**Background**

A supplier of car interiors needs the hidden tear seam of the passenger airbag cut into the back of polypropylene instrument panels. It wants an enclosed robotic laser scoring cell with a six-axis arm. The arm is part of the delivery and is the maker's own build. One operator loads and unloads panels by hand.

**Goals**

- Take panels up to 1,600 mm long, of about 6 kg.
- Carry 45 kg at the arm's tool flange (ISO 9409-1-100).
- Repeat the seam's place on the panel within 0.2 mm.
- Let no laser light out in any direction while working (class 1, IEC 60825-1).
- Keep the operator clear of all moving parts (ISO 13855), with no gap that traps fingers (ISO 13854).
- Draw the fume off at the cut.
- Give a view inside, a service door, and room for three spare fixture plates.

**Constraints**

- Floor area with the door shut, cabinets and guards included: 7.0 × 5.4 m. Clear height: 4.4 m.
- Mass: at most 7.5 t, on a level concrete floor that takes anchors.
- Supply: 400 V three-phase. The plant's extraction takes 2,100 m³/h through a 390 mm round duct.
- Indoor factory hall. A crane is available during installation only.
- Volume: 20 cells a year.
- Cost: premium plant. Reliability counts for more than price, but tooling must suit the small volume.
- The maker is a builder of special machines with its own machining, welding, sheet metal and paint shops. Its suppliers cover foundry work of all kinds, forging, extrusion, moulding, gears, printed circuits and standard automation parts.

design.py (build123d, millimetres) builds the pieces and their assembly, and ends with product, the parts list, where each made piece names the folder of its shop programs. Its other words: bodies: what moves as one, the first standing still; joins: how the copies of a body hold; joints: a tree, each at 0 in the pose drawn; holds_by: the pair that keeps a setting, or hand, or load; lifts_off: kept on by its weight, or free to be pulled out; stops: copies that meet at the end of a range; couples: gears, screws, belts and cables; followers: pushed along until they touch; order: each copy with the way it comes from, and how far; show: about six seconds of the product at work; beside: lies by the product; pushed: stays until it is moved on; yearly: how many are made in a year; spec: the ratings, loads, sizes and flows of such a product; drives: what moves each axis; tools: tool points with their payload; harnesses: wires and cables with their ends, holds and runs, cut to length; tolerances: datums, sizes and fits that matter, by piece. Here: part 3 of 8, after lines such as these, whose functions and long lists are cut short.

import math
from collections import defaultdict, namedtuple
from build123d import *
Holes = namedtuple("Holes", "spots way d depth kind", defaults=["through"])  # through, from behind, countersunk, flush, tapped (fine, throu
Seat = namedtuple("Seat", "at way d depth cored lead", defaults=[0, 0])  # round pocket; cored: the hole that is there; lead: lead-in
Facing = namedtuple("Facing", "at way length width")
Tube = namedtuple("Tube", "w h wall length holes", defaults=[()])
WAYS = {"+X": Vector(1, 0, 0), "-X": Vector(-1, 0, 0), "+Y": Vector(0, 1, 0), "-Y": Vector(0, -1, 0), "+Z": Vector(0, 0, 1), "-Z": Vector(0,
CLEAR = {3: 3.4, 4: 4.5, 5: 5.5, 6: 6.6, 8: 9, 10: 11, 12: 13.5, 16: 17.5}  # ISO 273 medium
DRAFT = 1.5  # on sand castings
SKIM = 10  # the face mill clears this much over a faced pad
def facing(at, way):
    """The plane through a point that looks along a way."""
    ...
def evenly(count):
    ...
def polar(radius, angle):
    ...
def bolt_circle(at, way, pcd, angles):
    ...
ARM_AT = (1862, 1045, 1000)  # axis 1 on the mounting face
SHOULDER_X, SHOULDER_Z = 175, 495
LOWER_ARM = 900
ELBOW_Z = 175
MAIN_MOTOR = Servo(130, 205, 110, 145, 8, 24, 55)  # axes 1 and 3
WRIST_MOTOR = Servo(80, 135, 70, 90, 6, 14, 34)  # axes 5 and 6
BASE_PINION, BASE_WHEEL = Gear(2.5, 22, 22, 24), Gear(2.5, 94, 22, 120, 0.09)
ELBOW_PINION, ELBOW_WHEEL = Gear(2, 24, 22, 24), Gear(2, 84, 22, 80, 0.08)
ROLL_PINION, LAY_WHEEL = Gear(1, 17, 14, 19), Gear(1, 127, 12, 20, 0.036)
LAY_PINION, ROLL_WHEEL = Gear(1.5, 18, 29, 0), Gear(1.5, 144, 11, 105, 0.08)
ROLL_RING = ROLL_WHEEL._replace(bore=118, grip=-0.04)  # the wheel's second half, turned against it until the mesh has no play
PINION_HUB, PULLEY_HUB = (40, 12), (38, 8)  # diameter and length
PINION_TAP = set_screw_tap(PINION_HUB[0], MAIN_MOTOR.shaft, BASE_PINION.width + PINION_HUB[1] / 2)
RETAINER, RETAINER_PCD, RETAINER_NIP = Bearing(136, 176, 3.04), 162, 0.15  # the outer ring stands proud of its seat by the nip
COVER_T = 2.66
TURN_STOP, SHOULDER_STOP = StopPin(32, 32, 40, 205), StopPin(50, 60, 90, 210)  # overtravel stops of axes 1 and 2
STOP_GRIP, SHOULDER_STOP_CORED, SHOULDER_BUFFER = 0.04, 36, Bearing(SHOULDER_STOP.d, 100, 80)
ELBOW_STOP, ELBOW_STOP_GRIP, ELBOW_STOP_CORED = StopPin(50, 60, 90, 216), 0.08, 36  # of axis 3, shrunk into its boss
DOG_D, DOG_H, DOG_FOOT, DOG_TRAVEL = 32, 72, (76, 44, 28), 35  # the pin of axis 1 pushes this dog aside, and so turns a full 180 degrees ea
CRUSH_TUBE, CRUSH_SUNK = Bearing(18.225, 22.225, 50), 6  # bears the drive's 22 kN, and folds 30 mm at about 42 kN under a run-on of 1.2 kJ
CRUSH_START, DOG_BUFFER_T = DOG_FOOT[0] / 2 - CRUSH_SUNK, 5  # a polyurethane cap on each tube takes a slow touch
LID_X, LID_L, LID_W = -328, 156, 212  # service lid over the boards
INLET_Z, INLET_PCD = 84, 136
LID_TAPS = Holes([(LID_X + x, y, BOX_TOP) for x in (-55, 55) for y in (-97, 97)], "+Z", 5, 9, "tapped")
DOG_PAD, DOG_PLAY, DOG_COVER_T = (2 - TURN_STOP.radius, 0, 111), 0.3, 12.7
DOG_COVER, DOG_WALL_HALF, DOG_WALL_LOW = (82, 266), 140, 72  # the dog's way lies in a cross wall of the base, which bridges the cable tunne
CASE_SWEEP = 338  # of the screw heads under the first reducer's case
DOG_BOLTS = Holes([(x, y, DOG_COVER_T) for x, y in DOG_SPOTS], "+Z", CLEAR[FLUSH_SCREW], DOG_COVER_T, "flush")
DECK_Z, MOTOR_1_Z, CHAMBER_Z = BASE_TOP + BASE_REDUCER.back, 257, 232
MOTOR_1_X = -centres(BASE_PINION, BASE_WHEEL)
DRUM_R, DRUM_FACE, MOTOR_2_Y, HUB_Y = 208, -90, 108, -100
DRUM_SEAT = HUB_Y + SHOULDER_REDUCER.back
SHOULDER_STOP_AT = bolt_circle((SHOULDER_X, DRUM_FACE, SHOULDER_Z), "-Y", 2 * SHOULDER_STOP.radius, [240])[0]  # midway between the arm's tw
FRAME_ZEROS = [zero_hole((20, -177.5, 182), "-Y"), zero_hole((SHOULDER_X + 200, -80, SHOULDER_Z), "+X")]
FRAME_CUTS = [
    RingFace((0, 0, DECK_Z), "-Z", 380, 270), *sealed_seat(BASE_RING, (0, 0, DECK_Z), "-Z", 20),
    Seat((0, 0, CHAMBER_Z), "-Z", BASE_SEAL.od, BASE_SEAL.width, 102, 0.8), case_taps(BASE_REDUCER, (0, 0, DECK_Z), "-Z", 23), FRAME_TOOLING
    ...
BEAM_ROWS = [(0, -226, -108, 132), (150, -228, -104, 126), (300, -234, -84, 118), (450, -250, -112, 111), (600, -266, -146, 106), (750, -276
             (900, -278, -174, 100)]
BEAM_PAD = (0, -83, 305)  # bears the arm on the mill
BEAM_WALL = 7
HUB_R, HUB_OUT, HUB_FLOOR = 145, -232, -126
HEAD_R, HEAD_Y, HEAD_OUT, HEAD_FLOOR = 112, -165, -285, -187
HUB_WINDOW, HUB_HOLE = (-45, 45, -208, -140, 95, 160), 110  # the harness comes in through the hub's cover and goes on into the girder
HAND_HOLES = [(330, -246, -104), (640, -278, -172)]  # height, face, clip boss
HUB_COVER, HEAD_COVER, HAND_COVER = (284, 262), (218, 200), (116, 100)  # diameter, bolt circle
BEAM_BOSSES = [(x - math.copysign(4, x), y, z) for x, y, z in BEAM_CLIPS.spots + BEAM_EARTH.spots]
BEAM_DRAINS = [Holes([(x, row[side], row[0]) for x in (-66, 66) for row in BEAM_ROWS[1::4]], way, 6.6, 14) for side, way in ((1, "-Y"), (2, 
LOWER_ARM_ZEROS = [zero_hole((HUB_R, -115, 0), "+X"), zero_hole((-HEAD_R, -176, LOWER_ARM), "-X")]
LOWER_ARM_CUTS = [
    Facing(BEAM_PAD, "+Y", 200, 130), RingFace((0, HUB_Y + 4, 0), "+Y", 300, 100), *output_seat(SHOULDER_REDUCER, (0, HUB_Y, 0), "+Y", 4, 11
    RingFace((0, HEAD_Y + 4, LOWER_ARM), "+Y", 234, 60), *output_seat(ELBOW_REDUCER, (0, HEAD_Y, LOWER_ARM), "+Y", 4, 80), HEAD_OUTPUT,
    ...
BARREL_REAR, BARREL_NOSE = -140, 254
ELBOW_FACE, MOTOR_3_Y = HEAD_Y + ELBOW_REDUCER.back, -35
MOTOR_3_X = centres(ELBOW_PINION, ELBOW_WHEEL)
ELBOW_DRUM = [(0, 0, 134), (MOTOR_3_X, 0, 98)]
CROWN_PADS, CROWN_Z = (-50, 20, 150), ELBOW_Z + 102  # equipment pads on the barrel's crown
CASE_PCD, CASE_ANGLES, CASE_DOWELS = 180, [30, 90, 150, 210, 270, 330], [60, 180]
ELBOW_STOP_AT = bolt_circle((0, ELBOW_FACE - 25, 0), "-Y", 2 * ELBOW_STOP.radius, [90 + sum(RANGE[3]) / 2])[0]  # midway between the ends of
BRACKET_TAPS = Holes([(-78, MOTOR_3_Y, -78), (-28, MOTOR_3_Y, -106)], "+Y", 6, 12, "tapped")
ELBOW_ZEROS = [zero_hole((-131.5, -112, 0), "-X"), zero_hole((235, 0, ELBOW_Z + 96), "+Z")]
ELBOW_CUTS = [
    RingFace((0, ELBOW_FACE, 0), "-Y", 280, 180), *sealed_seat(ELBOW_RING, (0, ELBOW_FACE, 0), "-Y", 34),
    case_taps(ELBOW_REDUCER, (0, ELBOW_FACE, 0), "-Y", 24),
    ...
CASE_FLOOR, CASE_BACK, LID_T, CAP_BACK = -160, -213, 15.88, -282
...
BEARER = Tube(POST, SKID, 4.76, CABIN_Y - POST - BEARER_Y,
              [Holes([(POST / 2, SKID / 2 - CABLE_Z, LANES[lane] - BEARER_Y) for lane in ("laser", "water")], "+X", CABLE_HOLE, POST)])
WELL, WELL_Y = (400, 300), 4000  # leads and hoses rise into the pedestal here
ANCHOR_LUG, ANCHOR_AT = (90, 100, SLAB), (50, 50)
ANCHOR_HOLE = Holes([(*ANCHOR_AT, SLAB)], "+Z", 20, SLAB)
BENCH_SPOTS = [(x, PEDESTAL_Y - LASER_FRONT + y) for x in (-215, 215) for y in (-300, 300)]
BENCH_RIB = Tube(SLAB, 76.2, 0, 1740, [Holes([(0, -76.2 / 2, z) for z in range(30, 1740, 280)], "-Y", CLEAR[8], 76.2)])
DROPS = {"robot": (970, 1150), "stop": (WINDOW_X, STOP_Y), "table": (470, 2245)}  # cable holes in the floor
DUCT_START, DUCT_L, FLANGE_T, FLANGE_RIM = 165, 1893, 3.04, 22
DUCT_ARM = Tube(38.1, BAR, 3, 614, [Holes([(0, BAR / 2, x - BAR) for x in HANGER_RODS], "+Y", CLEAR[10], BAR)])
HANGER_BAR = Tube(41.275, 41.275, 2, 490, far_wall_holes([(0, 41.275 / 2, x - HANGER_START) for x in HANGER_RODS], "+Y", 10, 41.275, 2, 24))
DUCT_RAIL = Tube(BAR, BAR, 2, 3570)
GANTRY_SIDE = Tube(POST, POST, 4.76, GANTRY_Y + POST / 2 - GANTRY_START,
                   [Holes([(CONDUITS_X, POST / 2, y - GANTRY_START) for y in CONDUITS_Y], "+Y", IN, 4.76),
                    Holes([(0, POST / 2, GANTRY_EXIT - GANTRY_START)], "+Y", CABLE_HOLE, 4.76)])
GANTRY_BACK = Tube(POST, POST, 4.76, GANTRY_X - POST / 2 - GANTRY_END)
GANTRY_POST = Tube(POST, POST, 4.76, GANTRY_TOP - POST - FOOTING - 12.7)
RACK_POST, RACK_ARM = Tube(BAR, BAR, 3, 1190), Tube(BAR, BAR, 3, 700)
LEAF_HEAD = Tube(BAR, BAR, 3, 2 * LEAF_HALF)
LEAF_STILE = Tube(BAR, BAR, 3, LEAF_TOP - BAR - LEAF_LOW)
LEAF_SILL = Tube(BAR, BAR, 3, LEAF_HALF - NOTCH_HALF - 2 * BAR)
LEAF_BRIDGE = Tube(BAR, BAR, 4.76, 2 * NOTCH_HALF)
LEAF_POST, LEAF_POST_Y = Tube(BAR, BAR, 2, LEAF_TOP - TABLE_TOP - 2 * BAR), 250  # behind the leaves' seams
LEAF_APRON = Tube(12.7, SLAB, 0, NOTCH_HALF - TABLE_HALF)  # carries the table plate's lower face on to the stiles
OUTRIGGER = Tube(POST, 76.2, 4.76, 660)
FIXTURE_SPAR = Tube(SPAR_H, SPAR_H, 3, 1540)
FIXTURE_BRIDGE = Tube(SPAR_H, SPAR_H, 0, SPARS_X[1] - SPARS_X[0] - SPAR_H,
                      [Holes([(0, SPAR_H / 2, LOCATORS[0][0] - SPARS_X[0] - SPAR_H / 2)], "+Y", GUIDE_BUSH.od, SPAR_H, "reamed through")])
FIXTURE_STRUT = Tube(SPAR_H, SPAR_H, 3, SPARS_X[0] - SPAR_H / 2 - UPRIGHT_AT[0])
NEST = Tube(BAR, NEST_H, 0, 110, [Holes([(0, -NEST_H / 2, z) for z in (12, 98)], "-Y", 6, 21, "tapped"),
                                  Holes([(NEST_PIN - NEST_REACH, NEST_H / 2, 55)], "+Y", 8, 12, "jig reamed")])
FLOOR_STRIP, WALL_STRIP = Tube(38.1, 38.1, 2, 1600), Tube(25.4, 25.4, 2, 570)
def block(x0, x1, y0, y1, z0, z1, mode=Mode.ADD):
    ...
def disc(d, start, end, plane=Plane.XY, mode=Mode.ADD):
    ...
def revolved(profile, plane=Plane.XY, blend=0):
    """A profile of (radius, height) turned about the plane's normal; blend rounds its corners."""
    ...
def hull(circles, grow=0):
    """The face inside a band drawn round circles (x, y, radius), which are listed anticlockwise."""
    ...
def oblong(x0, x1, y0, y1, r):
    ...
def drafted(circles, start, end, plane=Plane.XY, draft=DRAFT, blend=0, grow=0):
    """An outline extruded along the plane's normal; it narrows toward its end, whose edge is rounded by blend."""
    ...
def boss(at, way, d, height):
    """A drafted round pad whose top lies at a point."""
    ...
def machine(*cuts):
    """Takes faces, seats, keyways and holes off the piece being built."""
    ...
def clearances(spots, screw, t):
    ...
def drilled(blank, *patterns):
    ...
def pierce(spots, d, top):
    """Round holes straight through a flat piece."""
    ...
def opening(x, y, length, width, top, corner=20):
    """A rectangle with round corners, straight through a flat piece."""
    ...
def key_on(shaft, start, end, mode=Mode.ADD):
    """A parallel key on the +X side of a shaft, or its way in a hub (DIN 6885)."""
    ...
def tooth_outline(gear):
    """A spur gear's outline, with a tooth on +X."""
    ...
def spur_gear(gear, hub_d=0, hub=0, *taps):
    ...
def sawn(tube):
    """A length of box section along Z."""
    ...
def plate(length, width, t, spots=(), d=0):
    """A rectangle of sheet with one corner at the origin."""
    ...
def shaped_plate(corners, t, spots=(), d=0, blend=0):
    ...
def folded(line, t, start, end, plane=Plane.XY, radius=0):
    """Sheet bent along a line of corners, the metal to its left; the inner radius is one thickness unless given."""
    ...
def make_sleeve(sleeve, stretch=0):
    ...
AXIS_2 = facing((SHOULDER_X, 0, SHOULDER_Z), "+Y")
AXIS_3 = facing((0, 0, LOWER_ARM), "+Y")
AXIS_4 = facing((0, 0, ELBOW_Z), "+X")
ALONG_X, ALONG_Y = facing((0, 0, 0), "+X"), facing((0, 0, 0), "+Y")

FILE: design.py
def frame_skin():
    web = [(-25, 250, 30), (135, 240, 30), (SHOULDER_X, SHOULDER_Z, DRUM_R - 14), (-15, 440, 40)]
    pad = oblong(MOTOR_1_X - 70, MOTOR_1_X + 70, 215, MOTOR_1_Z + 5, 6)
    with BuildPart() as skin:
        add(revolved([(0, DECK_Z - 6), (139, DECK_Z - 6), (178, DECK_Z - 3), (178, 200), (160, 212), (156, 240), (0, 258)], blend=4))  # deck over the axis 1 gears
        add(revolved([(0, DECK_Z - 5.5), (47, DECK_Z - 3.5), (47, 205), (0, 207)], Plane((TURN_STOP.radius - 18, 0, 0), (0, 1, 0), (0, 0, 1))))  # ear of the stop pin
        add(revolved([(0, 178), (60, 186), (90, 232), (90, 246), (0, 256)], Plane((MOTOR_1_X, 0, 0)), 5))  # pinion housing
        add([drafted(pad, 0, side * 70, Plane.XZ, blend=3) for side in (-1, 1)])
        add([drafted(web, 0, 78, Plane.XZ, blend=10), drafted(web, 0, -54, Plane.XZ, blend=10)])
        add(revolved([(0, DRUM_FACE - 3), (199, DRUM_FACE - 3), (201, -50), (DRUM_R - 1.5, -44), (DRUM_R, 0), (DRUM_R - 2, 50), (196, 60), (182, 62), (180, 82),
                      (170, 91), (124, 94), (120, MOTOR_2_Y + 3), (0, MOTOR_2_Y + 3)], AXIS_2, 4))  # gearbox drum of axis 2
        add([boss(SHOULDER_STOP_AT - Vector(0, 5, 0), "-Y", 82, 30), boss((82, 65, 292), "+Y", 24, 20)])
        add(drafted(oblong(-88, -59.5, 225, 263, 6), 0, -130, Plane.XZ))  # rib with the clip of motor 1
        add(boss(SHOULDER_STOP_AT + Vector(0, SHOULDER_STOP.sunk - 3, 0), "+Y", SHOULDER_STOP_CORED, SHOULDER_STOP.sunk + 3), mode=Mode.SUBTRACT)
    return skin.part


def frame_cores():
    tunnel = [(-20, 272, 20), (25, 272, 20), (-24, 360, 16)]  # the harness leaves to both sides
    with BuildPart() as gears:
        add(revolved([(0, 100), (139, 120), (139, 183), (146, 183), (146, CHAMBER_Z), (51, CHAMBER_Z), (51, 256), (0, 256)]))
        add(revolved([(0, 198), (40, 198), (52, 225), (52, 290), (0, 298)], Plane((MOTOR_1_X, 0, 0))))
        add([drafted(tunnel, 0, 110, Plane.XZ), drafted(tunnel, 0, -85, Plane.XZ)])
        add([drafted([(20, 282, 30), (150, 262, 16)], 0, end, Plane.XZ, blend=6) for end in (62, -38)])  # lightens the web
    drum = revolved([(0, -130), (162, -130), (164, -69), (188, -67), (190, -46), (184, DRUM_SEAT - 3), (137, DRUM_SEAT - 3), (137, -15), (143, -15), (143, -3),
                     (197, -3), (195, 46), (172, 52), (168, 80),
                     (54, 84), (54, 100), (52, 150), (0, 150)], AXIS_2)
    stop = boss(SHOULDER_STOP_AT + Vector(0, SHOULDER_STOP.sunk + 10, 0), "+Y", 70, SHOULDER_STOP.sunk)
    return [gears.part - stop, drum - stop]


def make_turning_frame():
    with BuildPart() as frame:
        add(frame_skin())
        add(frame_cores(), mode=Mode.SUBTRACT)
        machine(*FRAME_CUTS, *FRAME_ZEROS)
    return frame.part


def beam(wall=0):
    """The lower arm's cranked box girder, or the room inside it."""
    with BuildPart() as girder:
        for z, outer, inner, half in BEAM_ROWS:
            y0, y1, h, lean = outer + wall, inner - wall, half - wall, half * math.tan(math.radians(DRAFT))
            with BuildSketch(Plane.XY.offset(z)) as section:
                Polygon((0, y0), (h, y0 + lean), (h, y1 - lean), (0, y1), (-h, y1 - lean), (-h, y0 + lean), align=None)
                fillet(section.vertices().group_by(Axis.Y)[-2], 32 - wall)
                fillet(section.vertices().group_by(Axis.Y)[1], 16 - wall)
        loft()
    return girder.part


def lower_arm_skin():
    with BuildPart() as skin:
        add(beam())
        add(revolved([(0, HUB_OUT - 8), (115, HUB_OUT - 8), (HUB_R, HUB_OUT - 3), (HUB_R, HUB_Y + 6), (55, HUB_Y + 13), (0, HUB_Y + 13)], ALONG_Y))
        add(revolved([(0, HEAD_OUT - 6), (88, HEAD_OUT - 6), (HEAD_R, HEAD_OUT - 3), (HEAD_R, HEAD_Y + 6), (40, HEAD_Y + 13), (0, HEAD_Y + 13)], AXIS_3))
        add([drafted(oblong(-110, BEAM_PAD[1] + 5, BEAM_PAD[2] - 40, BEAM_PAD[2] + 40, 6), 0, side * 78, Plane.YZ, blend=3) for side in (-1, 1)])
        for z, face, _ in HAND_HOLES:
            add(revolved([(0, -6), (40, -6), (60, -3), (60, 40), (0, 40)], facing((0, face, z), "+Y")))
    return skin.part


def lower_arm_cores():
    with BuildPart() as core:
        add(beam(BEAM_WALL))
        disc(2 * HUB_R - 4, -300, 0, ALONG_Y, Mode.SUBTRACT)
        disc(2 * HEAD_R - 4, -300, 0, AXIS_3, Mode.SUBTRACT)
        add([boss((x, y - 3, z), "-Y", 23, 30) for x, y, z in BEAM_BOSSES], mode=Mode.SUBTRACT)
        for z, face, _ in HAND_HOLES:
            disc(116, -10, 20, facing((0, face, z), "+Y"), Mode.SUBTRACT)
            add(revolved([(0, -46), (42, -40), (42, 30), (0, 30)], facing((0, face, z), "+Y")))
        add(revolved([(0, HUB_OUT - 55), (118, HUB_OUT - 40), (118, HUB_FLOOR - 3), (57, HUB_FLOOR - 3), (57, HUB_Y + 45), (0, HUB_Y + 53)], ALONG_Y))
        add(revolved([(0, HEAD_OUT - 52), (90, HEAD_OUT - 40), (90, HEAD_OUT + 18), (103, HEAD_OUT + 22), (103, HEAD_FLOOR - 3), (42, HEAD_FLOOR - 3),
                      (42, HEAD_Y + 45), (0, HEAD_Y + 51)], AXIS_3))
        block(-60, 60, -262, -192, LOWER_ARM - 135, LOWER_ARM - 60)  # opens the head into the girder
        block(*HUB_WINDOW)
    return [core.part]


def make_lower_arm():
    with BuildPart() as arm:
        add(lower_arm_skin())
        add(lower_arm_cores(), mode=Mode.SUBTRACT)
        machine(*BEAM_DRAINS, *LOWER_ARM_CUTS, *LOWER_ARM_ZEROS)
    return arm.part


def barrel():
    return revolved([(0, BARREL_REAR - 6), (70, BARREL_REAR - 6), (103, BARREL_REAR - 3), (103, -112), (88, -102), (88, 60), (96, 68), (96, 96), (88, 104),
                     (88, 198),
                     (96, 208), (96, BARREL_NOSE + 3), (72, BARREL_NOSE + 6), (0, BARREL_NOSE + 6)], AXIS_4, 2)


def elbow_skin():
    with BuildPart() as skin:
        add(barrel())
        add(drafted(ELBOW_DRUM, 0, 3 - ELBOW_FACE, Plane.XZ, blend=3))
        for x in CROWN_PADS:
            add([drafted(oblong(x - 22, x + 22, ELBOW_Z, CROWN_Z, 8), 0, side * 45, Plane.XZ, blend=4) for side in (-1, 1)])
        stop = [(ELBOW_STOP_AT.X, ELBOW_STOP_AT.Z, 50), (226, 160, 22)]  # the stop's boss with its rib, and its web to the drum
        add(drafted(stop, 0, 3 - ELBOW_STOP_AT.Y, Plane.XZ))
        add(drafted([(MOTOR_3_X, 0, 20), (ELBOW_STOP_AT.X, ELBOW_STOP_AT.Z, 20)], 0, -ELBOW_FACE - 6, Plane.XZ))
        add(boss(ELBOW_STOP_AT + Vector(0, ELBOW_STOP.sunk - 3, 0), "+Y", ELBOW_STOP_CORED, ELBOW_STOP.sunk + 1), mode=Mode.SUBTRACT)
    return skin.part


def elbow_print():
    """The print of the cover core that forms the motor's side of the drum, under the barrel."""
    with BuildPart() as mark:
        add([drafted(ELBOW_DRUM, 0, end, Plane.XZ, grow=12) for end in (-3 - MOTOR_3_Y, -20)])
    return mark.part


def elbow_cores():
    with BuildPart() as gears:
        add(drafted([(0, 0, 122), (MOTOR_3_X, 0, 86)], 55, 91, Plane.XZ))
        add(revolved([(0, -160), (94, -160), (97, -85), (33, -85), (33, -20), (0, -20)], ALONG_Y))
        disc(MAIN_MOTOR.pilot - 6, -60, -20, facing((MOTOR_3_X, 0, 0), "+Y"))
        add(elbow_print())
        add(barrel(), mode=Mode.SUBTRACT)
    bore = revolved([(0, BARREL_REAR - 60), (74, BARREL_REAR - 50), (74, -110), (79, -100), (78, 195), (74, 205), (74, BARREL_NOSE + 50),
                     (0, BARREL_NOSE + 60)], AXIS_4)
    return [gears.part, bore]


def make_elbow_housing():
    with BuildPart() as housing:
        add(elbow_skin())
        add(elbow_cores(), mode=Mode.SUBTRACT)
        machine(*ELBOW_CUTS, *ELBOW_ZEROS)
    return housing.part


def gear_case_skin():
    with BuildPart() as skin:
        add(drafted(CASE_OUTLINE, CASE_BACK - 3, BARREL_REAR + 3, Plane.YZ, blend=6))
    return skin.part


def gear_case_cores():
    y, z, r = PASSAGE
    with BuildPart() as room:
        add([drafted(CASE_ROOM, CASE_BACK - 3, end, Plane.YZ) for end in (CASE_FLOOR - 3, CASE_BACK - 33)])
        add(revolved([(0, -170), (65, -170), (63, -115), (0, -115)], AXIS_4))
        add(revolved([(0, -170), (45, -170), (43, -115), (0, -115)], facing((0, MOTOR_4_Y, MOTOR_4_Z), "+X")))
    with BuildPart() as passage:
        add([drafted([(y - 105, z - 7, r - 5), (y + 85, z + 2, r + 4)], CASE_BACK - 3, end, Plane.YZ) for end in (-115, CASE_BACK - 33)])
    return [room.part, passage.part]


def make_gear_case():
    with BuildPart() as case:
        add(gear_case_skin())
        add(gear_case_cores(), mode=Mode.SUBTRACT)
        machine(*CASE_CUTS)
    return case.part


def gear_lid_blank():
    with BuildPart() as lid:
        extrude(hull(CASE_OUTLINE), amount=LID_T)
        pierce([(0, ELBOW_Z)], 114, LID_T)
        pierce([PASSAGE[:2]], 2 * PASSAGE[2], LID_T)
    return lid.part


LID_BOLTS = Holes([(y, z, 0) for y, z in LID_SPOTS], "-Z", CLEAR[6], LID_T, "from behind")


def make_gear_lid():
    with BuildPart() as lid:
        add(gear_lid_blank())
        machine(*LID_CUTS, *GEAR_LID_TAPS, LID_BOLTS)
    return lid.part

def cap_body(wall):
    with BuildPart() as body:
        loft([Plane.YZ.offset(LID_BACK + 3) * hull(CASE_OUTLINE, CAP_LIP - wall), Plane.YZ.offset(LID_BACK - 26) * hull(CASE_OUTLINE, CAP_LIP - 1 - 1.2 * wall),
              Plane.YZ.offset(CAP_BACK + wall) * hull(CAP_TOP, -wall)], ruled=True)
    return body.part


def rear_cap_skin():
    return cap_body(0)


def rear_cap_cores():
    r = CAP_BORE / 2
    with BuildPart() as room:
        add(cap_body(CAP_WALL))
        add([boss((LID_BACK + 3, y, z), "+X", 15, 70) for y, z in CAP_SPOTS], mode=Mode.SUBTRACT)
        add(boss((CAP_BACK + 10, 0, ELBOW_Z), "+X", CAP_BORE + 10, 20), mode=Mode.SUBTRACT)
        add(revolved([(0, CAP_BACK - 20), (r + 3, CAP_BACK - 20), (r + 4, CAP_BACK), (r + 0.5, CAP_BACK + 3), (r, CAP_BACK + 13), (0, CAP_BACK + 13)], AXIS_4))
        add(drafted(CASE_OUTLINE, LID_BACK + 3, LID_BACK + 28, Plane.YZ, 5, grow=CAP_LIP - CAP_WALL))
    return [room.part]


def make_rear_cap():
    with BuildPart() as cap:
        add(rear_cap_skin())
        add(rear_cap_cores(), mode=Mode.SUBTRACT)
        machine(*CAP_CUTS)
    return cap.part


def forearm_skin():
    return revolved(FOREARM_SKIN, ALONG_X, 2)


def forearm_cores():
    return [revolved([(0, 203), (58, 212), (59, SHAFT_END - 3), (42, SHAFT_END - 3), (42, FOREARM_FLOOR + 3), (64, FOREARM_FLOOR + 3), (64, 515), (0, 525)],
                     ALONG_X)]


def make_forearm():
    d, start, end = NECK_GROOVE
    with BuildPart() as forearm:
        add(forearm_skin())
        add(forearm_cores(), mode=Mode.SUBTRACT)
        add(revolved([(d / 2, start), (100, start), (100, end), (d / 2, end)], ALONG_X), mode=Mode.SUBTRACT)
        machine(*FOREARM_CUTS, FOREARM_ZERO)
    return forearm.part


def wrist_skin():
    outline, pad = [(WRIST_REAR, 0, WRIST_R), (0, 0, WRIST_R)], oblong(SADDLE_X - 24, SADDLE_X + 24, 40, SADDLE_Z + 5, 6)
    with BuildPart() as skin:
        add([drafted(outline, 0, side * (WRIST_SIDE + 3), Plane.XZ) for side in (-1, 1)])
        add(revolved([(0, NECK_X - 6), (58, NECK_X - 6), (92, NECK_X - 3), (92, -455), (70, -405), (0, -405)], ALONG_X))
        add([drafted(oblong(-370, -235, -96, 96, 14), 0, side * 62, Plane.XZ, blend=6) for side in (-1, 1)])  # crowns over the motors
        add([drafted(pad, 0, end, Plane.XZ, blend=3) for end in (72, -32)])
    return skin.part


def wrist_cores():
    window, gap = oblong(-440, -190, -60, 60, 16), oblong(THROAT, 125, -125, 125, 12)
    with BuildPart() as motors:
        add(drafted([(-398, 0, 72), (-205, -52, 27), (-205, 52, 27)], -88, 88, Plane.XZ, 0))
        add(drafted(oblong(-362, -243, -88, 88, 10), -54, 54, Plane.XZ, 0))
        add([drafted(window, side * 80, side * 135, Plane.XZ, grow=1) for side in (-1, 1)])
        add(revolved([(0, NECK_X - 50), (60, NECK_X - 40), (60, -420), (0, -420)], ALONG_X))
    with BuildPart() as fork:
        add([drafted(gap, 0, side * FORK_GAP, Plane.XZ, blend=8) for side in (-1, 1)])
        add(revolved([(0, -135), (50, -135), (54, 0), (50, 135), (0, 135)], ALONG_Y))
    return [motors.part, fork.part]


def make_wrist_housing():
    with BuildPart() as housing:
        add(wrist_skin())
        add(wrist_cores(), mode=Mode.SUBTRACT)
        machine(*WRIST_CUTS, WRIST_ZERO)
    return housing.part


COVER_OUTLINE = [(WRIST_REAR, 0, WRIST_R - 2), (0, 0, WRIST_R - 2)]


def side_cover_skin():
    with BuildPart() as skin:
        add(drafted(COVER_OUTLINE, -3, 26.5, draft=3, blend=8))
        add(drafted(COVER_OUTLINE, 24, SIDE_COVER_H, draft=25, blend=10, grow=-24))  # crown over the belt
    return skin.part


def side_cover_cores():
    with BuildPart() as room:
        add([drafted(COVER_OUTLINE, -3, end, draft=3, blend=4, grow=-4.5) for end in (22, -25)])
        add(drafted(COVER_OUTLINE, 20, SIDE_COVER_H - 4.5, draft=25, blend=6, grow=-28))
        add([boss((x, y, -3), "-Z", 13, 28) for x, y in SIDE_SPOTS], mode=Mode.SUBTRACT)
        add(boss(Vector(SIDE_CLIP.spots[0]) - Vector(0, 0, 16), "-Z", 13, 16), mode=Mode.SUBTRACT)
    return [room.part]


def make_side_cover():
    with BuildPart() as cover:
        add(side_cover_skin())
        add(side_cover_cores(), mode=Mode.SUBTRACT)
        machine(*SIDE_COVER_CUTS)
    return cover.part


def tilt_skin():
    outline = [(0, 0, 58), (TILT_FACE, -69, 5), (TILT_FACE, 69, 5)]
    with BuildPart() as skin:
        add([drafted([outline[0], (42, -64, 10), *outline[1:], (42, 64, 10)], 0, side * (TILT_SIDE + 3), Plane.XZ) for side in (-1, 1)])
        disc(143, -70, 80, ALONG_X, Mode.INTERSECT)
    return skin.part


def tilt_cores():
    with BuildPart() as core:
        add(revolved([(0, -90), (27, -90), (29, -38), (40, -38), (40, BEND_Y - 15), (11, BEND_Y - 15), (10, 85), (0, 85)], ALONG_Y, 3))
        add(revolved([(0, 10), (30, 10), (30, 100), (0, 105)], ALONG_X))
    return [core.part]


def make_tilt_housing():
    with BuildPart() as housing:
        add(tilt_skin())
        add(tilt_cores(), mode=Mode.SUBTRACT)
        machine(*TILT_CUTS, *TILT_ZEROS)
    return housing.part


# ---------------------------------------------------------------- the arm's gears and shafts

ROLL_HUB = (118, CASE_FLOOR - WHEEL_X - ROLL_WHEEL.width)  # bears on the rear bearing's inner ring
ROLL_BOLTS = Holes(bolt_circle((0, 0, 4), "-Z", 170, evenly(8)), "-Z", CLEAR[6], ROLL_WHEEL.width - 4)  # clamp the two halves
ROLL_SINKS = [Seat((x, y, 0), "-Z", 11, z) for x, y, z in ROLL_BOLTS.spots]
RING_TAPS = Holes([(x, y, ROLL_RING.width) for x, y, _ in ROLL_BOLTS.spots], "+Z", 6, ROLL_RING.width, "tapped through")


def make_base_pinion():
    return spur_gear(BASE_PINION, *PINION_HUB, PINION_TAP)


def make_base_wheel():
    return spur_gear(BASE_WHEEL)


def make_elbow_pinion():
    return spur_gear(ELBOW_PINION, *PINION_HUB, PINION_TAP)


def make_elbow_wheel():
    return spur_gear(ELBOW_WHEEL)


def make_lay_wheel():
    return spur_gear(LAY_WHEEL)


def make_roll_wheel():
    return spur_gear(ROLL_WHEEL, *ROLL_HUB, *ROLL_SINKS, ROLL_BOLTS)


def make_roll_ring():
    return spur_gear(ROLL_RING, 0, 0, RING_TAPS)


def cut_teeth(gear, start):
    """Turns a length of a shaft into a pinion."""
    disc(gear.module * (gear.teeth + 3), start, start + gear.width, mode=Mode.SUBTRACT)
    extrude(Plane.XY.offset(start) * tooth_outline(gear), amount=gear.width, dir=(0, 0, 1))


def make_roll_pinion():
    with BuildPart() as pinion:
        add(revolved(ROLL_PINION_SHAFT))
        cut_teeth(ROLL_PINION, ROLL_PINION_SHAFT[0][1])
        key_on(ROLL_PINION.bore, *ROLL_KEYWAY, Mode.SUBTRACT)
        machine(ROLL_TAP)
    return pinion.part


def make_layshaft():
    with BuildPart() as shaft:
        add(revolved(LAYSHAFT))
        cut_teeth(LAY_PINION, LAY_X)
        machine(LAY_KEYWAY)
    return shaft.part


CIRCLIP_GROOVE = (CIRCLIP.bore, WHEEL_X - 4.15, WHEEL_X)


def make_tube_shaft():
    d, start, end = CIRCLIP_GROOVE
    with BuildPart() as shaft:
        add(revolved(TUBE_SHAFT))
        add(revolved([*SHAFT_WAIST, (65, 0)]), mode=Mode.SUBTRACT)
        add(revolved([(d / 2, start), (60, start), (60, end), (d / 2, end)]), mode=Mode.SUBTRACT)
        machine(*SHAFT_CUTS)
    return shaft.part


def make_bearing_retainer():
    with BuildPart() as ring:
        add(make_sleeve(RETAINER))
        pierce([polar(CASE_PCD / 2, angle) for angle in CASE_ANGLES], 18, RETAINER.width)  # round the heads of the case's screws
        machine(RETAINER_BOLTS)
    return ring.part


def make_trunnion():
    with BuildPart() as trunnion:
        add(revolved(TRUNNION))
        machine(TRUNNION_BOLTS)
    return trunnion.part


def make_cross_shaft():
    with BuildPart() as shaft:
        add(revolved(CROSS_SHAFT))
        machine(*CROSS_KEYWAYS)
    return shaft.part


def make_stop_post():
    with BuildPart() as post:
        add(revolved(stop_pin_profile(ELBOW_STOP, ELBOW_STOP_GRIP)))
    return post.part


def stop_pin_profile(pin, grip=STOP_GRIP):
    r = (pin.d + grip) / 2
    return [(0, -pin.sunk), (r - 1, -pin.sunk), (r, 1 - pin.sunk), (r, pin.proud - 1), (r - 1, pin.proud), (0, pin.proud)]


STOP_CLIP = Holes([(0, 0, SHOULDER_STOP.proud)], "+Z", 6, 12, "tapped")
DOG = [(0, 0), (DOG_FOOT[0] / 2, 0), (DOG_FOOT[0] / 2, DOG_FOOT[2]), (DOG_D / 2, DOG_FOOT[2]), (DOG_D / 2, DOG_H - 1), (DOG_D / 2 - 1, DOG_H), (0, DOG_H)]
DOG_FLATS = [Facing(WAYS[way] * (DOG_FOOT[1] / 2 + stock) + Vector(0, 0, DOG_FOOT[2] / 2), way, 130, 60) for way in ("-X", "+X") for stock in (SKIM, 0)]
DOG_SEATS = [Seat(WAYS[way] * (DOG_FOOT[0] / 2) + Vector(0, 0, DOG_FOOT[2] / 2), way, 22.3, CRUSH_SUNK) for way in ("-Y", "+Y")]


def make_turn_stop():
    with BuildPart() as pin:
        add(revolved(stop_pin_profile(TURN_STOP)))
    return pin.part


def make_shoulder_stop():
    return drilled(revolved(stop_pin_profile(SHOULDER_STOP)), STOP_CLIP)


def make_stop_dog():
    return drilled(revolved(DOG), *DOG_FLATS, *DOG_SEATS)


def make_crush_tube():
    return make_sleeve(CRUSH_TUBE)


def make_dog_buffer():
    with BuildPart() as cap:
        disc(22, 0, DOG_BUFFER_T)
        disc(CRUSH_TUBE.bore + 0.3, -5, 0)
    return cap.part


def dog_cover_blank():
    """It only keeps the dog down: its slot is longer than the dog's travel with a tube folded flat."""
    with BuildPart() as cover:
        with BuildSketch():
            with Locations(DOG_PAD[:2]):
                RectangleRounded(*DOG_COVER, 8)
                SlotOverall(2 * (DOG_TRAVEL + CRUSH_TUBE.width - CRUSH_SUNK) + DOG_D, DOG_D + 4 * DOG_PLAY, rotation=90, mode=Mode.SUBTRACT)
            Circle(CASE_SWEEP / 2, mode=Mode.SUBTRACT)
        extrude(amount=DOG_COVER_T)
    return cover.part


def make_dog_cover():
    return drilled(dog_cover_blank(), DOG_BOLTS)


def make_tool_flange():
    with BuildPart() as flange:
        add(revolved(TOOL_FLANGE))
        machine(*FLANGE_CUTS, FLANGE_ZERO)
    return flange.part


CHANGER_BOLTS = Holes([spot + Vector(0, 0, 18) for spot in TOOL_TAPS.spots], "+Z", CLEAR[8], 18)


def make_tool_changer():
    """A motor inside drives six balls out of the spigot into the adapter's groove; they are drawn unlocked."""
    (d, rise), top = CHANGER_PIN, CHANGER_H
    with BuildPart() as changer:
        add(revolved([(0, -5), (31, -5), (31.48, -4.5), (31.48, 0), (CHANGER_R, 0), (CHANGER_R, top - 3), (CHANGER_R - 3, top), (26, top), (26, top + 14),
                      (22, top + 18), (0, top + 18)]))
        machine(*[Seat(spot + Vector(0, 0, 10), "+Z", 14.5, 10) for spot in CHANGER_BOLTS.spots], CHANGER_BOLTS)
        disc(7.98, -8, 0, Plane((50, 0, 0)))
        add([revolved([(0, 0), (d / 2, 0), (d / 2, rise - 4), (d / 2 - 2, rise), (0, rise)], Plane((x, y, top))) for x, y in CHANGER_PINS])
        for angle in evenly(6):
            pocket = Plane((*polar(21.5, angle), top + BALLS_Z), z_dir=polar(1, angle))
            disc(9, 1, 6, pocket, Mode.SUBTRACT)
            add(Solid.make_sphere(4, pocket))
    return changer.part


def make_changer_collar():
    x, _, z = COLLAR_TAP.spots[0]
    with BuildPart() as collar:
        disc(2 * COLLAR_R, *COLLAR_X, ALONG_X)
        block(x - 9, COLLAR_X[0] + 6, -9, 9, z, z + 3)  # torque arm
        m12_sockets(COLLAR_SOCKET)
        disc(2 * CHANGER_R + 0.1, *COLLAR_X, ALONG_X, Mode.SUBTRACT)
        machine(Holes([(x, 0, z + 3)], "+Z", CLEAR[6], 3))
    return collar.part


# ---------------------------------------------------------------- the arm's covers, boards and fittings


def cover_bolts(cover):
    return Holes(bolt_circle((0, 0, COVER_T), "+Z", cover[1], evenly(4)), "+Z", CLEAR[5], COVER_T)


def round_cover(cover):
    with BuildPart() as lid:
        disc(cover[0], 0, COVER_T)
        machine(cover_bolts(cover))
    return lid.part


def make_hub_cover():
    return drilled(round_cover(HUB_COVER), Holes([(0, 0, COVER_T)], "+Z", HUB_HOLE, COVER_T))


def make_head_cover():
    return round_cover(HEAD_COVER)


def make_hand_hole_cover():
    return round_cover(HAND_COVER)


MOTOR_PLATE_TAPS = Holes([*bolt_circle((0, 0, MOTOR_PLATE_T), "+Z", WRIST_MOTOR.pcd, evenly(4)), (*PLATE_CLIP, MOTOR_PLATE_T)], "+Z", 6, MOTOR_PLATE_T,
                         "tapped through")


def motor_plate_blank():
    with BuildPart() as blank:
        with BuildSketch():
            Polygon((-66, -45), (-38, -76), (48, -76), (48, 76), (-38, 76), (-66, 45), align=None)
            Circle(WRIST_MOTOR.pilot / 2 + 0.25, mode=Mode.SUBTRACT)
            with Locations(*PLATE_SPOTS):
                SlotOverall(10, CLEAR[5], mode=Mode.SUBTRACT)  # the plate slides to tension the belt
        extrude(amount=MOTOR_PLATE_T)
    return blank.part


def make_motor_plate():
    with BuildPart() as carrier:
        add(motor_plate_blank())
        machine(MOTOR_PLATE_TAPS)
    return carrier.part


def board_spots(board):
    return [(x * (board[0] / 2 - 5), y) for x in (-1, 1) for y in (-50, 50)]


BUTTONS = [(0, (k - 2.5) * BUTTON_PITCH) for k in range(6)]
STANDOFFS = [(board[2] + x, y) for board in (BRAKE_BOARD, MEASURING_BOARD) for x, y in board_spots(board)]
SERVICE_BOLTS = Holes([(x - LID_X, y, COVER_T) for x, y, _ in LID_TAPS.spots], "+Z", CLEAR[5], COVER_T)


def make_service_lid():
    with BuildPart() as lid:
        with BuildSketch():
            RectangleRounded(LID_L, LID_W, 12)
        extrude(amount=COVER_T)
        machine(SERVICE_BOLTS)
        pierce([(BRAKE_BOARD[2] + x, y) for x, y in BUTTONS], 10, COVER_T)  # brake release buttons
        pierce(STANDOFFS, 4.2, COVER_T)
    return lid.part


def make_button_cover():
    x, y = BRAKE_BOARD[2], LID_W / 2
    return shaped_plate([(x - 28, -y), (x + 12, -y), (x + 12, y), (x - 28, y)], BUTTON_COVER_T, [spot[:2] for spot in SERVICE_BOLTS.spots[:2]], CLEAR[5], 5)


def make_standoff():
    with BuildPart() as standoff:
        disc(4.2, 0, BOARD_DROP)
        disc(3, 0, BOARD_DROP, mode=Mode.SUBTRACT)
    return standoff.part


def bare_board(board):
    with BuildPart() as laminate:
        with BuildSketch():
            Rectangle(*board[:2])
        extrude(amount=BOARD_T)
        pierce(board_spots(board), 3.2, BOARD_T)
    return laminate.part


def make_brake_board():
    return bare_board(BRAKE_BOARD)


def make_measuring_board():
    return bare_board(MEASURING_BOARD)


INLET_BOLTS = Holes(bolt_circle((0, 0, INLET_T), "+Z", INLET_PCD, evenly(4)), "+Z", CLEAR[6], INLET_T)


def connector_plate_blank():
    with BuildPart() as panel:
        with BuildSketch():
            with Locations((0, INLET_Z - SHROUD_Z)):
                RectangleRounded(*INLET_PLATE)
            with Locations((0, POWER_Y)):
                RectangleRounded(*POWER_OPENING, 2, mode=Mode.SUBTRACT)
        extrude(amount=INLET_T)
        machine(INLET_BOLTS)
        pierce(INLETS.values(), 25.5, INLET_T)
    return panel.part


def make_connector_plate():
    with BuildPart() as panel:
        add(connector_plate_blank())
        machine(POWER_TAPS, SHROUD_TAPS)
    return panel.part


def make_power_socket():
    length, width = (side / 2 - 0.5 for side in POWER_OPENING)
    with BuildPart() as socket:
        add(centred_plate(*POWER_FLANGE, [(x, y - POWER_Y) for x, y, _ in POWER_TAPS.spots], CLEAR[4], 4))
        add(drafted(oblong(-36.5, 36.5, -21, 21, 4), 0, 28, draft=0))
        block(-length, length, -width, width, -POWER_BACK, 0)
    return socket.part


def make_grommet():
    with BuildPart() as grommet:
        add(revolved([(1.6, -7.5), (5, -7.5), (5.5, -6), (5, -6), (5, 0), (8, 0), (8, 2), (4, 4), (3.5, 12), (1.6, 12)]))
    return grommet.part


def m12_sockets(*sockets):
    """Receptacles (IEC 61076-2-101), each given by its mouth and the way that it looks."""
    for mouth, way in sockets:
        disc(12, -2 * M12_STUB, 0, facing(mouth, way))


def make_shroud_flange():
    with BuildPart() as flange:
        with BuildSketch(Plane((0, INLET_Z - SHROUD_Z, 0))):
            RectangleRounded(*INLET_PLATE)
            Circle(SHROUD_D / 2 - 4, mode=Mode.SUBTRACT)
        extrude(amount=COVER_T)
        pierce([(spot.X, spot.Y) for spot in SHROUD_TAPS.spots], CLEAR[5], COVER_T)
    return flange.part


def make_cable_shroud():
    with BuildPart() as shroud:
        disc(SHROUD_D, 0, SHROUD_L)
        disc(SHROUD_D - 4, 0, SHROUD_L, mode=Mode.SUBTRACT)
    return shroud.part


def make_feed_through():
    with BuildPart() as socket:
        disc(32, 0, 3)
        disc(23, 3, 20)
        disc(25, -22, 0)
    return socket.part


def make_feed_through_nut():
    with BuildPart() as nut:
        with BuildSketch():
            RegularPolygon(15, 6, major_radius=False)
            Circle(12.5, mode=Mode.SUBTRACT)
        extrude(amount=4)
    return nut.part


# ---------------------------------------------------------------- what the arm carries

MAST_T = 12.7
MAST_SPOTS = [(-35, 104), (-5, 104)]  # the sensor's plates lie across the forearm: y, z
SLIDE_SPOTS = [(-190, 170), (-260, 146)]
SADDLE = Tube(44.45, 19.05, 0, 104, [Holes([(0, 19.05 / 2, 32 - y) for _, y, _ in SADDLE_TAPS.spots], "+Y", CLEAR[8], 19.05),
                                     Holes([(44.45 / 2, 0.5, 32 - y) for y, _ in MAST_SPOTS], "+X", 8, 18, "tapped")])
SLIDE_T = 46
SLIDE_SOCKETS = [((-141, 225, SLIDE_T / 2), "+X"), *[((y, 205, SLIDE_T + M12_STUB), "+Z") for y in (-290, -190)]]  # bus in, head, changer
CARRIAGE, SLIDE_TRAVEL, CARRIAGE_PROUD = (-308, -212, 224, 261), 35, 1  # the carriage's ends and sides
SLIDE_TAPS = [Holes([(y, z, x) for y, z in spots], "-Z", 8, 18) for spots, x in ((SLIDE_SPOTS, 0), ([(-225, 252), (-295, 235)], -CARRIAGE_PROUD))]
HEAD_SPOTS = [(-530, 247), (-575, 250)]
MAST_HOLES, SENSOR_ARM_HOLES = clearances(MAST_SPOTS + SLIDE_SPOTS, 8, MAST_T), clearances(SLIDE_TAPS[1].spots + HEAD_SPOTS, 8, MAST_T)
HEAD_TAPS = Holes([(y, z, 0) for y, z in HEAD_SPOTS], "-Z", 8, 18)


def make_sensor_saddle():
    return sawn(SADDLE)


def sensor_mast_blank():
    corners = [(10, 95), (10, 122), (-153, 150), (-160, 196), (-293, 159), (-283, 124), (-245, 122), (-240, 95)]
    return shaped_plate(corners, MAST_T, blend=6)


def make_sensor_mast():
    return drilled(sensor_mast_blank(), MAST_HOLES)


def make_sensor_slide():
    with BuildPart() as slide:
        add(drafted([(-302, 144, 16), (-162, 182, 16), (-170, 257, 10), (-315, 257, 10)], 0, SLIDE_T, draft=0))
        tee_slot(SLIDE_TRAVEL, 0.05, Mode.SUBTRACT)
        machine(SLIDE_TAPS[0])
        m12_sockets(*SLIDE_SOCKETS)
    return slide.part


def tee_slot(travel=0, play=0, mode=Mode.ADD):
    """The carriage, or with its travel and play the way that it runs in."""
    start, end, low, high = CARRIAGE
    block(start, end + travel, low - play, high + play, -CARRIAGE_PROUD, 20, mode)
    block(start, end + travel, low - 3 - play, high + 3 + play, 20 - play, 28 + play, mode)


def make_slide_carriage():
    with BuildPart() as carriage:
        tee_slot()
        machine(SLIDE_TAPS[1])
    return carriage.part


def make_slide_motor():
    with BuildPart() as motor:
        block(-295, -165, 267, 302, 0, SLIDE_T)
        chamfer(motor.edges().filter_by(Axis.X).group_by(Axis.Y)[-1], 5)
    return motor.part


def sensor_arm_blank():
    corners = [(-205, 232), (-205, 270), (-480, 259), (-610, 268), (-610, 232), (-480, 227), (-330, 199)]
    return shaped_plate(corners, MAST_T, blend=6)


def make_sensor_arm():
    return drilled(sensor_arm_blank(), SENSOR_ARM_HOLES)


def make_sensor_head():
    with BuildPart() as head:
        block(-590, -480, 222, 267, 0, 40)
        add(revolved([(0, 0), (20, 0), (20, 25), (32, 30), (32, 80), (18, 95), (0, 95)], facing((-550, 222, 20), "-Y")))
        machine(HEAD_TAPS)
    return head.part


INTERFACE_PLACE = Pos(INTERFACE_AT) * Rot(0, INTERFACE_TILT, 0)  # the middle of the box's lid
INTERFACE_TAPS = Holes([(INTERFACE[0] / 2, -30, z) for z in (-25, -65)], "+X", 6, 14)
INTERFACE_SOCKETS = [((x, INTERFACE[1] / 2 + M12_STUB, -40), "+Y") for x in (50, 85)]
INTERFACE_BOLTS = Holes([Vector(spot) + Vector(BRACKET_T, 0, 0) for spot in INTERFACE_TAPS.spots], "+X", CLEAR[6], BRACKET_T)
BRACKET_FEET = Holes([(INTERFACE_PLACE.inverse() * Pos(x, y + BRACKET_T, z)).position for x, y, z in BRACKET_TAPS.spots], "+Y", CLEAR[6], BRACKET_T)


def make_interface_box():
    length, width, height = INTERFACE
    with BuildPart() as box:
        add(drafted(oblong(-length / 2, length / 2, -width / 2, width / 2, 8), -height, 0, draft=0))
        block(12 - length / 2, length / 2 - 18, 12 - width / 2, width / 2 - 12, -14, 0, Mode.SUBTRACT)
        for k in range(5):
            block(-84 + 34 * k, -58 + 34 * k, -44, 44, -14, -3)  # modules
        machine(INTERFACE_TAPS)
        m12_sockets(*INTERFACE_SOCKETS)
    return box.part


def make_interface_bracket():
    front, face = INTERFACE[0] / 2, MOTOR_3_Y - INTERFACE_AT[1]
    with BuildPart() as bracket:
        add(folded([(front + 70, face + BRACKET_T), (front, face + BRACKET_T), (front, -52)], BRACKET_T, -85, -5, radius=9))
        with BuildSketch(Plane.XZ.offset(-face)):
            Polygon((front + 16, -5), (front + 70, -5), (front + 70, 40), (front + 35, 92), (front + 6, 92), (front + 6, 20), align=None)
        extrude(amount=-BRACKET_T)
        machine(INTERFACE_BOLTS, BRACKET_FEET)
    return bracket.part


# ---------------------------------------------------------------- sawn sections


def make_side_beam():
    return sawn(SIDE_BEAM)


def make_cable_beam():
    return sawn(CABLE_BEAM)


def make_end_beam():
    return sawn(END_BEAM)


def make_cross_beam():
    return sawn(CROSS_BEAM)


def make_bearer():
    return sawn(BEARER)


def make_riser_pad():
    return sawn(RISER_PAD)


def make_pedestal_pad():
    return sawn(PEDESTAL_PAD)


def make_trunking():
    return sawn(TRUNKINGS["Trunking"])


def make_long_trunking():
    return sawn(TRUNKINGS["Long trunking"])


def make_short_trunking():
    return sawn(TRUNKINGS["Short trunking"])

def make_floor_strip():
    return sawn(FLOOR_STRIP)


def make_bench_rib():
    return sawn(BENCH_RIB)


def make_gantry_post():
    return sawn(GANTRY_POST)


def make_gantry_side():
    return sawn(GANTRY_SIDE)


def make_gantry_back():
    with BuildPart() as girder:
        add(sawn(GANTRY_BACK))
        split(bisect_by=Plane((0, 0, BAR), z_dir=(0, -1, 1)))  # the free end is mitred
    return girder.part


def make_rack_post():
    return sawn(RACK_POST)


def make_rack_arm():
    return sawn(RACK_ARM)


def make_leaf_bridge():
    return sawn(LEAF_BRIDGE)


def make_leaf_stile():
    return sawn(LEAF_STILE)


def make_leaf_head():
    return sawn(LEAF_HEAD)


def make_leaf_sill():
    return sawn(LEAF_SILL)


def make_leaf_post():
    return sawn(LEAF_POST)


def make_leaf_apron():
    return sawn(LEAF_APRON)


def make_lintel_stud():
    return sawn(LINTEL_STUD)


def make_fixture_spar():
    return sawn(FIXTURE_SPAR)


def make_fixture_bridge():
    return sawn(FIXTURE_BRIDGE)


def make_fixture_strut():
    return sawn(FIXTURE_STRUT)


def make_outrigger():
    return sawn(OUTRIGGER)


def make_nest():
    return sawn(NEST)


def make_column():
    return sawn(COLUMN)


def make_side_ring():
    return sawn(SIDE_RING)


def make_end_ring():
    return sawn(END_RING)


def make_tie_beam():
    return sawn(TIE_BEAM)


def make_end_sill():
    return sawn(END_SILL)


def make_end_rail():
    return sawn(END_RAIL)


def make_end_head():
    return sawn(END_HEAD)


def make_wall_stud():
    return sawn(WALL_STUD)


def make_doorway_rail():
    return sawn(DOORWAY_RAIL)


def make_jamb_post():
    return sawn(JAMB_POST)


def make_side_sill():
    return sawn(SIDE_SILL)


def make_side_rail():
    return sawn(SIDE_RAIL)


def make_side_head():
    return sawn(SIDE_HEAD)


def make_tower_rail():
    return sawn(TOWER_RAIL)


def make_short_sill():
    return sawn(SHORT_SILL)


def make_short_rail():
    return sawn(SHORT_RAIL)


def make_lintel():
    return sawn(LINTEL)


def make_duct_arm():
    return sawn(DUCT_ARM)


def make_door_bar():
    return sawn(DOOR_BAR)


def make_door_stile():
    return sawn(DOOR_STILE)


def make_door_rail():
    return sawn(DOOR_RAIL)


def make_duct_rail():
    return sawn(DUCT_RAIL)


def make_hanger_bar():
    return sawn(HANGER_BAR)


def make_wall_strip():
    return sawn(WALL_STRIP)


def make_wall_post():
    return sawn(WALL_POST)


def make_wing_post():
    return sawn(WING_POST)


def make_narrow_rail():
    return sawn(NARROW_RAIL)


def make_wing_rail():
    return sawn(WING_RAIL)


def make_return_rail():
    return sawn(RETURN_RAIL)


def make_sensor_bar():
    return sawn(SENSOR_BAR)


# ---------------------------------------------------------------- floor, walls and wings


def floor_plate(name):
    """It is cut out round the pads, and for the hatches and cables that fall in it"""
    length, width, corners = FLOOR_PLATES[name]
    x0, y0 = (start + SEAM / 2 for start in corners[0])
    cutouts = [*[(ARM_AT[0], y, RISER_PAD.length + PAD_ROOM, PAD_W + PAD_ROOM, 2) for y in CROSS_BEAMS[:2]],
               *[(x, PEDESTAL_Y, PAD_W + PAD_ROOM, PEDESTAL_PAD.length + PAD_ROOM, 2) for x in BEARERS_X],
               *[(x, y, *(FLOOR_HATCH[::-1] if turn else FLOOR_HATCH), 20) for x, y, turn in HATCHES], (LASER_X, WELL_Y, *WELL, 20)]
    with BuildPart() as sheet:
        add(plate(length - SEAM, width - SEAM, DECK, [(x - x0, y - y0) for x, y in DROPS.values() if 0 < x - x0 < length and 0 < y - y0 < width], FLOOR_HOLE))
        for x, y, along, across, corner in cutouts:
            if -along / 2 < x - x0 < length + along / 2 and -across / 2 < y - y0 < width + across / 2:
                opening(x - x0, y - y0, along, across, DECK, corner)
    return sheet.part


def floor_hatch_blank():
    return centred_plate(FLOOR_HATCH[0] - SEAM, FLOOR_HATCH[1] - SEAM, DECK, blend=18)


def make_floor_hatch():
    return drilled(floor_hatch_blank(), HATCH_BOLTS)


def hatch_ledge_blank():
    with BuildPart() as ledge:
        add(centred_plate(*(side + 2 * HATCH_LEDGE for side in FLOOR_HATCH), DECK))
        opening(0, 0, *(side - 2 * HATCH_LEDGE for side in FLOOR_HATCH), DECK)
    return ledge.part


def make_hatch_ledge():
    return drilled(hatch_ledge_blank(), HATCH_TAPS)


def make_anchor_lug():
    with BuildPart() as lug:
        add(plate(*ANCHOR_LUG))
        machine(ANCHOR_HOLE)
    return lug.part


def make_robot_floor_plate():
    return floor_plate("Robot floor plate")


def make_table_floor_plate():
    return floor_plate("Table floor plate")


def make_middle_floor_plate():
    return floor_plate("Middle floor plate")


def make_laser_floor_plate():
    return floor_plate("Laser floor plate")


def make_door_floor_plate():
    return floor_plate("Door floor plate")


def make_long_aisle_plate():
    return floor_plate("Long aisle plate")


def make_aisle_plate():
    with BuildPart() as sheet:
        add(floor_plate("Aisle plate"))
        chamfer(sheet.edges().filter_by(Axis.Z), PLATE_CORNER)
        opening((FLOOR_PLATES["Aisle plate"][0] - SEAM) / 2, 0, *PRY_NOTCH, DECK, 8)
    return sheet.part


def make_short_aisle_plate():
    return floor_plate("Short aisle plate")


def make_side_panel():
    return plate(SIDE_BAY - SEAM, COURSE - SEAM, SKIN)


def make_gland_panel():
    return plate(SIDE_BAY - SEAM, COURSE - SEAM, SKIN, [(GLAND_AT[0] - SEAM / 2, GLAND_AT[1] - course_z(0))], PANEL_HOLE)


def make_display_panel():
    """The leads of display and camera pass behind their housings"""
    return plate(SIDE_BAY - SEAM, COURSE - SEAM, SKIN, [(y % SIDE_BAY - SEAM / 2, z - course_z(2)) for y, z in (DISPLAY_AT, BAY_CAMERA_AT)], PANEL_HOLE)


def make_lintel_panel():
    return plate(SIDE_BAY - SEAM, SKID + 2 * COURSE - OPENING_Z - SEAM, SKIN)


def make_narrow_panel():
    return plate(NARROW_BAY - SEAM, COURSE - SEAM, SKIN)


def make_wide_panel():
    return plate(WIDE_BAY - SEAM, COURSE - SEAM, SKIN)


def make_window_panel():
    x, y = WINDOW_X - NARROW_BAY - SEAM / 2, WINDOW_Z - SKID - COURSE - SEAM / 2
    with BuildPart() as panel:
        add(plate(NARROW_BAY - SEAM, COURSE - SEAM, SKIN, [(x + u, y + v) for u, v in WINDOW_SPOTS], CLEAR[6]))
        block(x - WINDOW / 2, x + WINDOW / 2, y - WINDOW / 2, y + WINDOW / 2, 0, SKIN, Mode.SUBTRACT)
        pierce([(x, y + WALL_BUTTON_Z - WINDOW_Z)], PANEL_HOLE, SKIN)
    return panel.part


def framed(length, width, rim, t, spots, is_open=True):
    with BuildPart() as frame:
        with BuildSketch():
            RectangleRounded(length + 2 * rim, width + 2 * rim, 5)
            if is_open:
                Rectangle(length, width, mode=Mode.SUBTRACT)
        extrude(amount=t)
        pierce(spots, CLEAR[6], t)
    return frame.part


def make_window_frame():
    return framed(WINDOW, WINDOW, WINDOW_RIM, FLANGE_T, WINDOW_SPOTS)


def make_window_pane():
    return framed(WINDOW, WINDOW, WINDOW_RIM, PANE_T, WINDOW_SPOTS, False)


def make_door_panel():
    return plate(DOOR_W - 30, DOOR_H, SKIN)


def make_door_rebate():
    return plate(REBATE_L, BAR, FLANGE_T)


def make_hinge_rebate():
    return plate(BAR, JAMB_POST.length - BAR, FLANGE_T)


def make_door_hatch():
    length, height, rim = HATCH
    with BuildPart() as frame:
        with BuildSketch():
            RectangleRounded(length + 2 * rim, height + 2 * rim, 8)
            RectangleRounded(length, height, 5, mode=Mode.SUBTRACT)
        extrude(amount=9.53)
    return frame.part


def make_cleat():
    foot, leg, width = CLEAT
    return drilled(folded([(0, leg), (0, 0), (foot, 0)], CLEAT_T, -width / 2, width / 2, Plane.XZ), *CLEAT_BOLTS)


def make_hinge_pin():
    with BuildPart() as half:
        disc(HINGE_D, -HINGE_L, 0)
        disc(12, 0, 40)
        block(-18, -3, -HINGE_D / 2, 0, -HINGE_L, 0)
    return half.part


def make_hinge_socket():
    with BuildPart() as half:
        disc(HINGE_D, 0, HINGE_L)
        block(3, 18, -HINGE_D / 2, 0, 0, HINGE_L)
        disc(12.1, 0, 41, mode=Mode.SUBTRACT)
    return half.part


def make_column_cap():
    return plate(POST, POST, DECK, [(POST / 2, POST / 2)], 8)


def make_narrow_infill():
    return plate(NARROW_RAIL.length, INFILL_H, INFILL_T)


def make_wing_infill():
    return plate(WING_RAIL.length, INFILL_H, INFILL_T)


def make_return_infill():
    return plate(RETURN_RAIL.length, INFILL_H, INFILL_T)


def make_wing_gusset():
    return shaped_plate([(0, 0), (135, 0), (135, GUARD), (GUARD, 135), (0, 135)], 4.76, blend=4)


def make_post_cap():
    with BuildPart() as cap:
        for inset, height in ((0, 4), (WING_POST.wall, -14)):
            with BuildSketch():
                RectangleRounded(GUARD - 2 * inset, GUARD - 2 * inset, 2 * WING_POST.wall - inset)
            extrude(amount=height)
    return cap.part


def make_wing_foot():
    """Its two floor anchors are set on site and left out"""
    with BuildPart() as foot:
        add(revolved([(0, 0), (48, 0), (48, 6), (16, 22), (8, 22), (8, WING_FOOT - 4), (0, WING_FOOT - 4)]))
        add(Pos(0, 0, WING_FOOT) * Rot(180, 0, 0) * make_post_cap())
        pierce([(-37, 0), (37, 0)], CLEAR[10], 22)
    return foot.part


# ---------------------------------------------------------------- riser, laser, yellow beam and rack


def centred_plate(length, width, t, spots=(), d=0, blend=12):
    return shaped_plate([(u * length / 2, v * width / 2) for u, v in ((-1, -1), (1, -1), (1, 1), (-1, 1))], t, spots, d, blend)


RISER_ANCHORS, PEDESTAL_ANCHORS = clearances(RISER_SPOTS, 16, RISER_STOCK), clearances(PEDESTAL_SPOTS, 16, SLAB)
BENCH_BOLTS = clearances(BENCH_SPOTS, 12, SLAB)
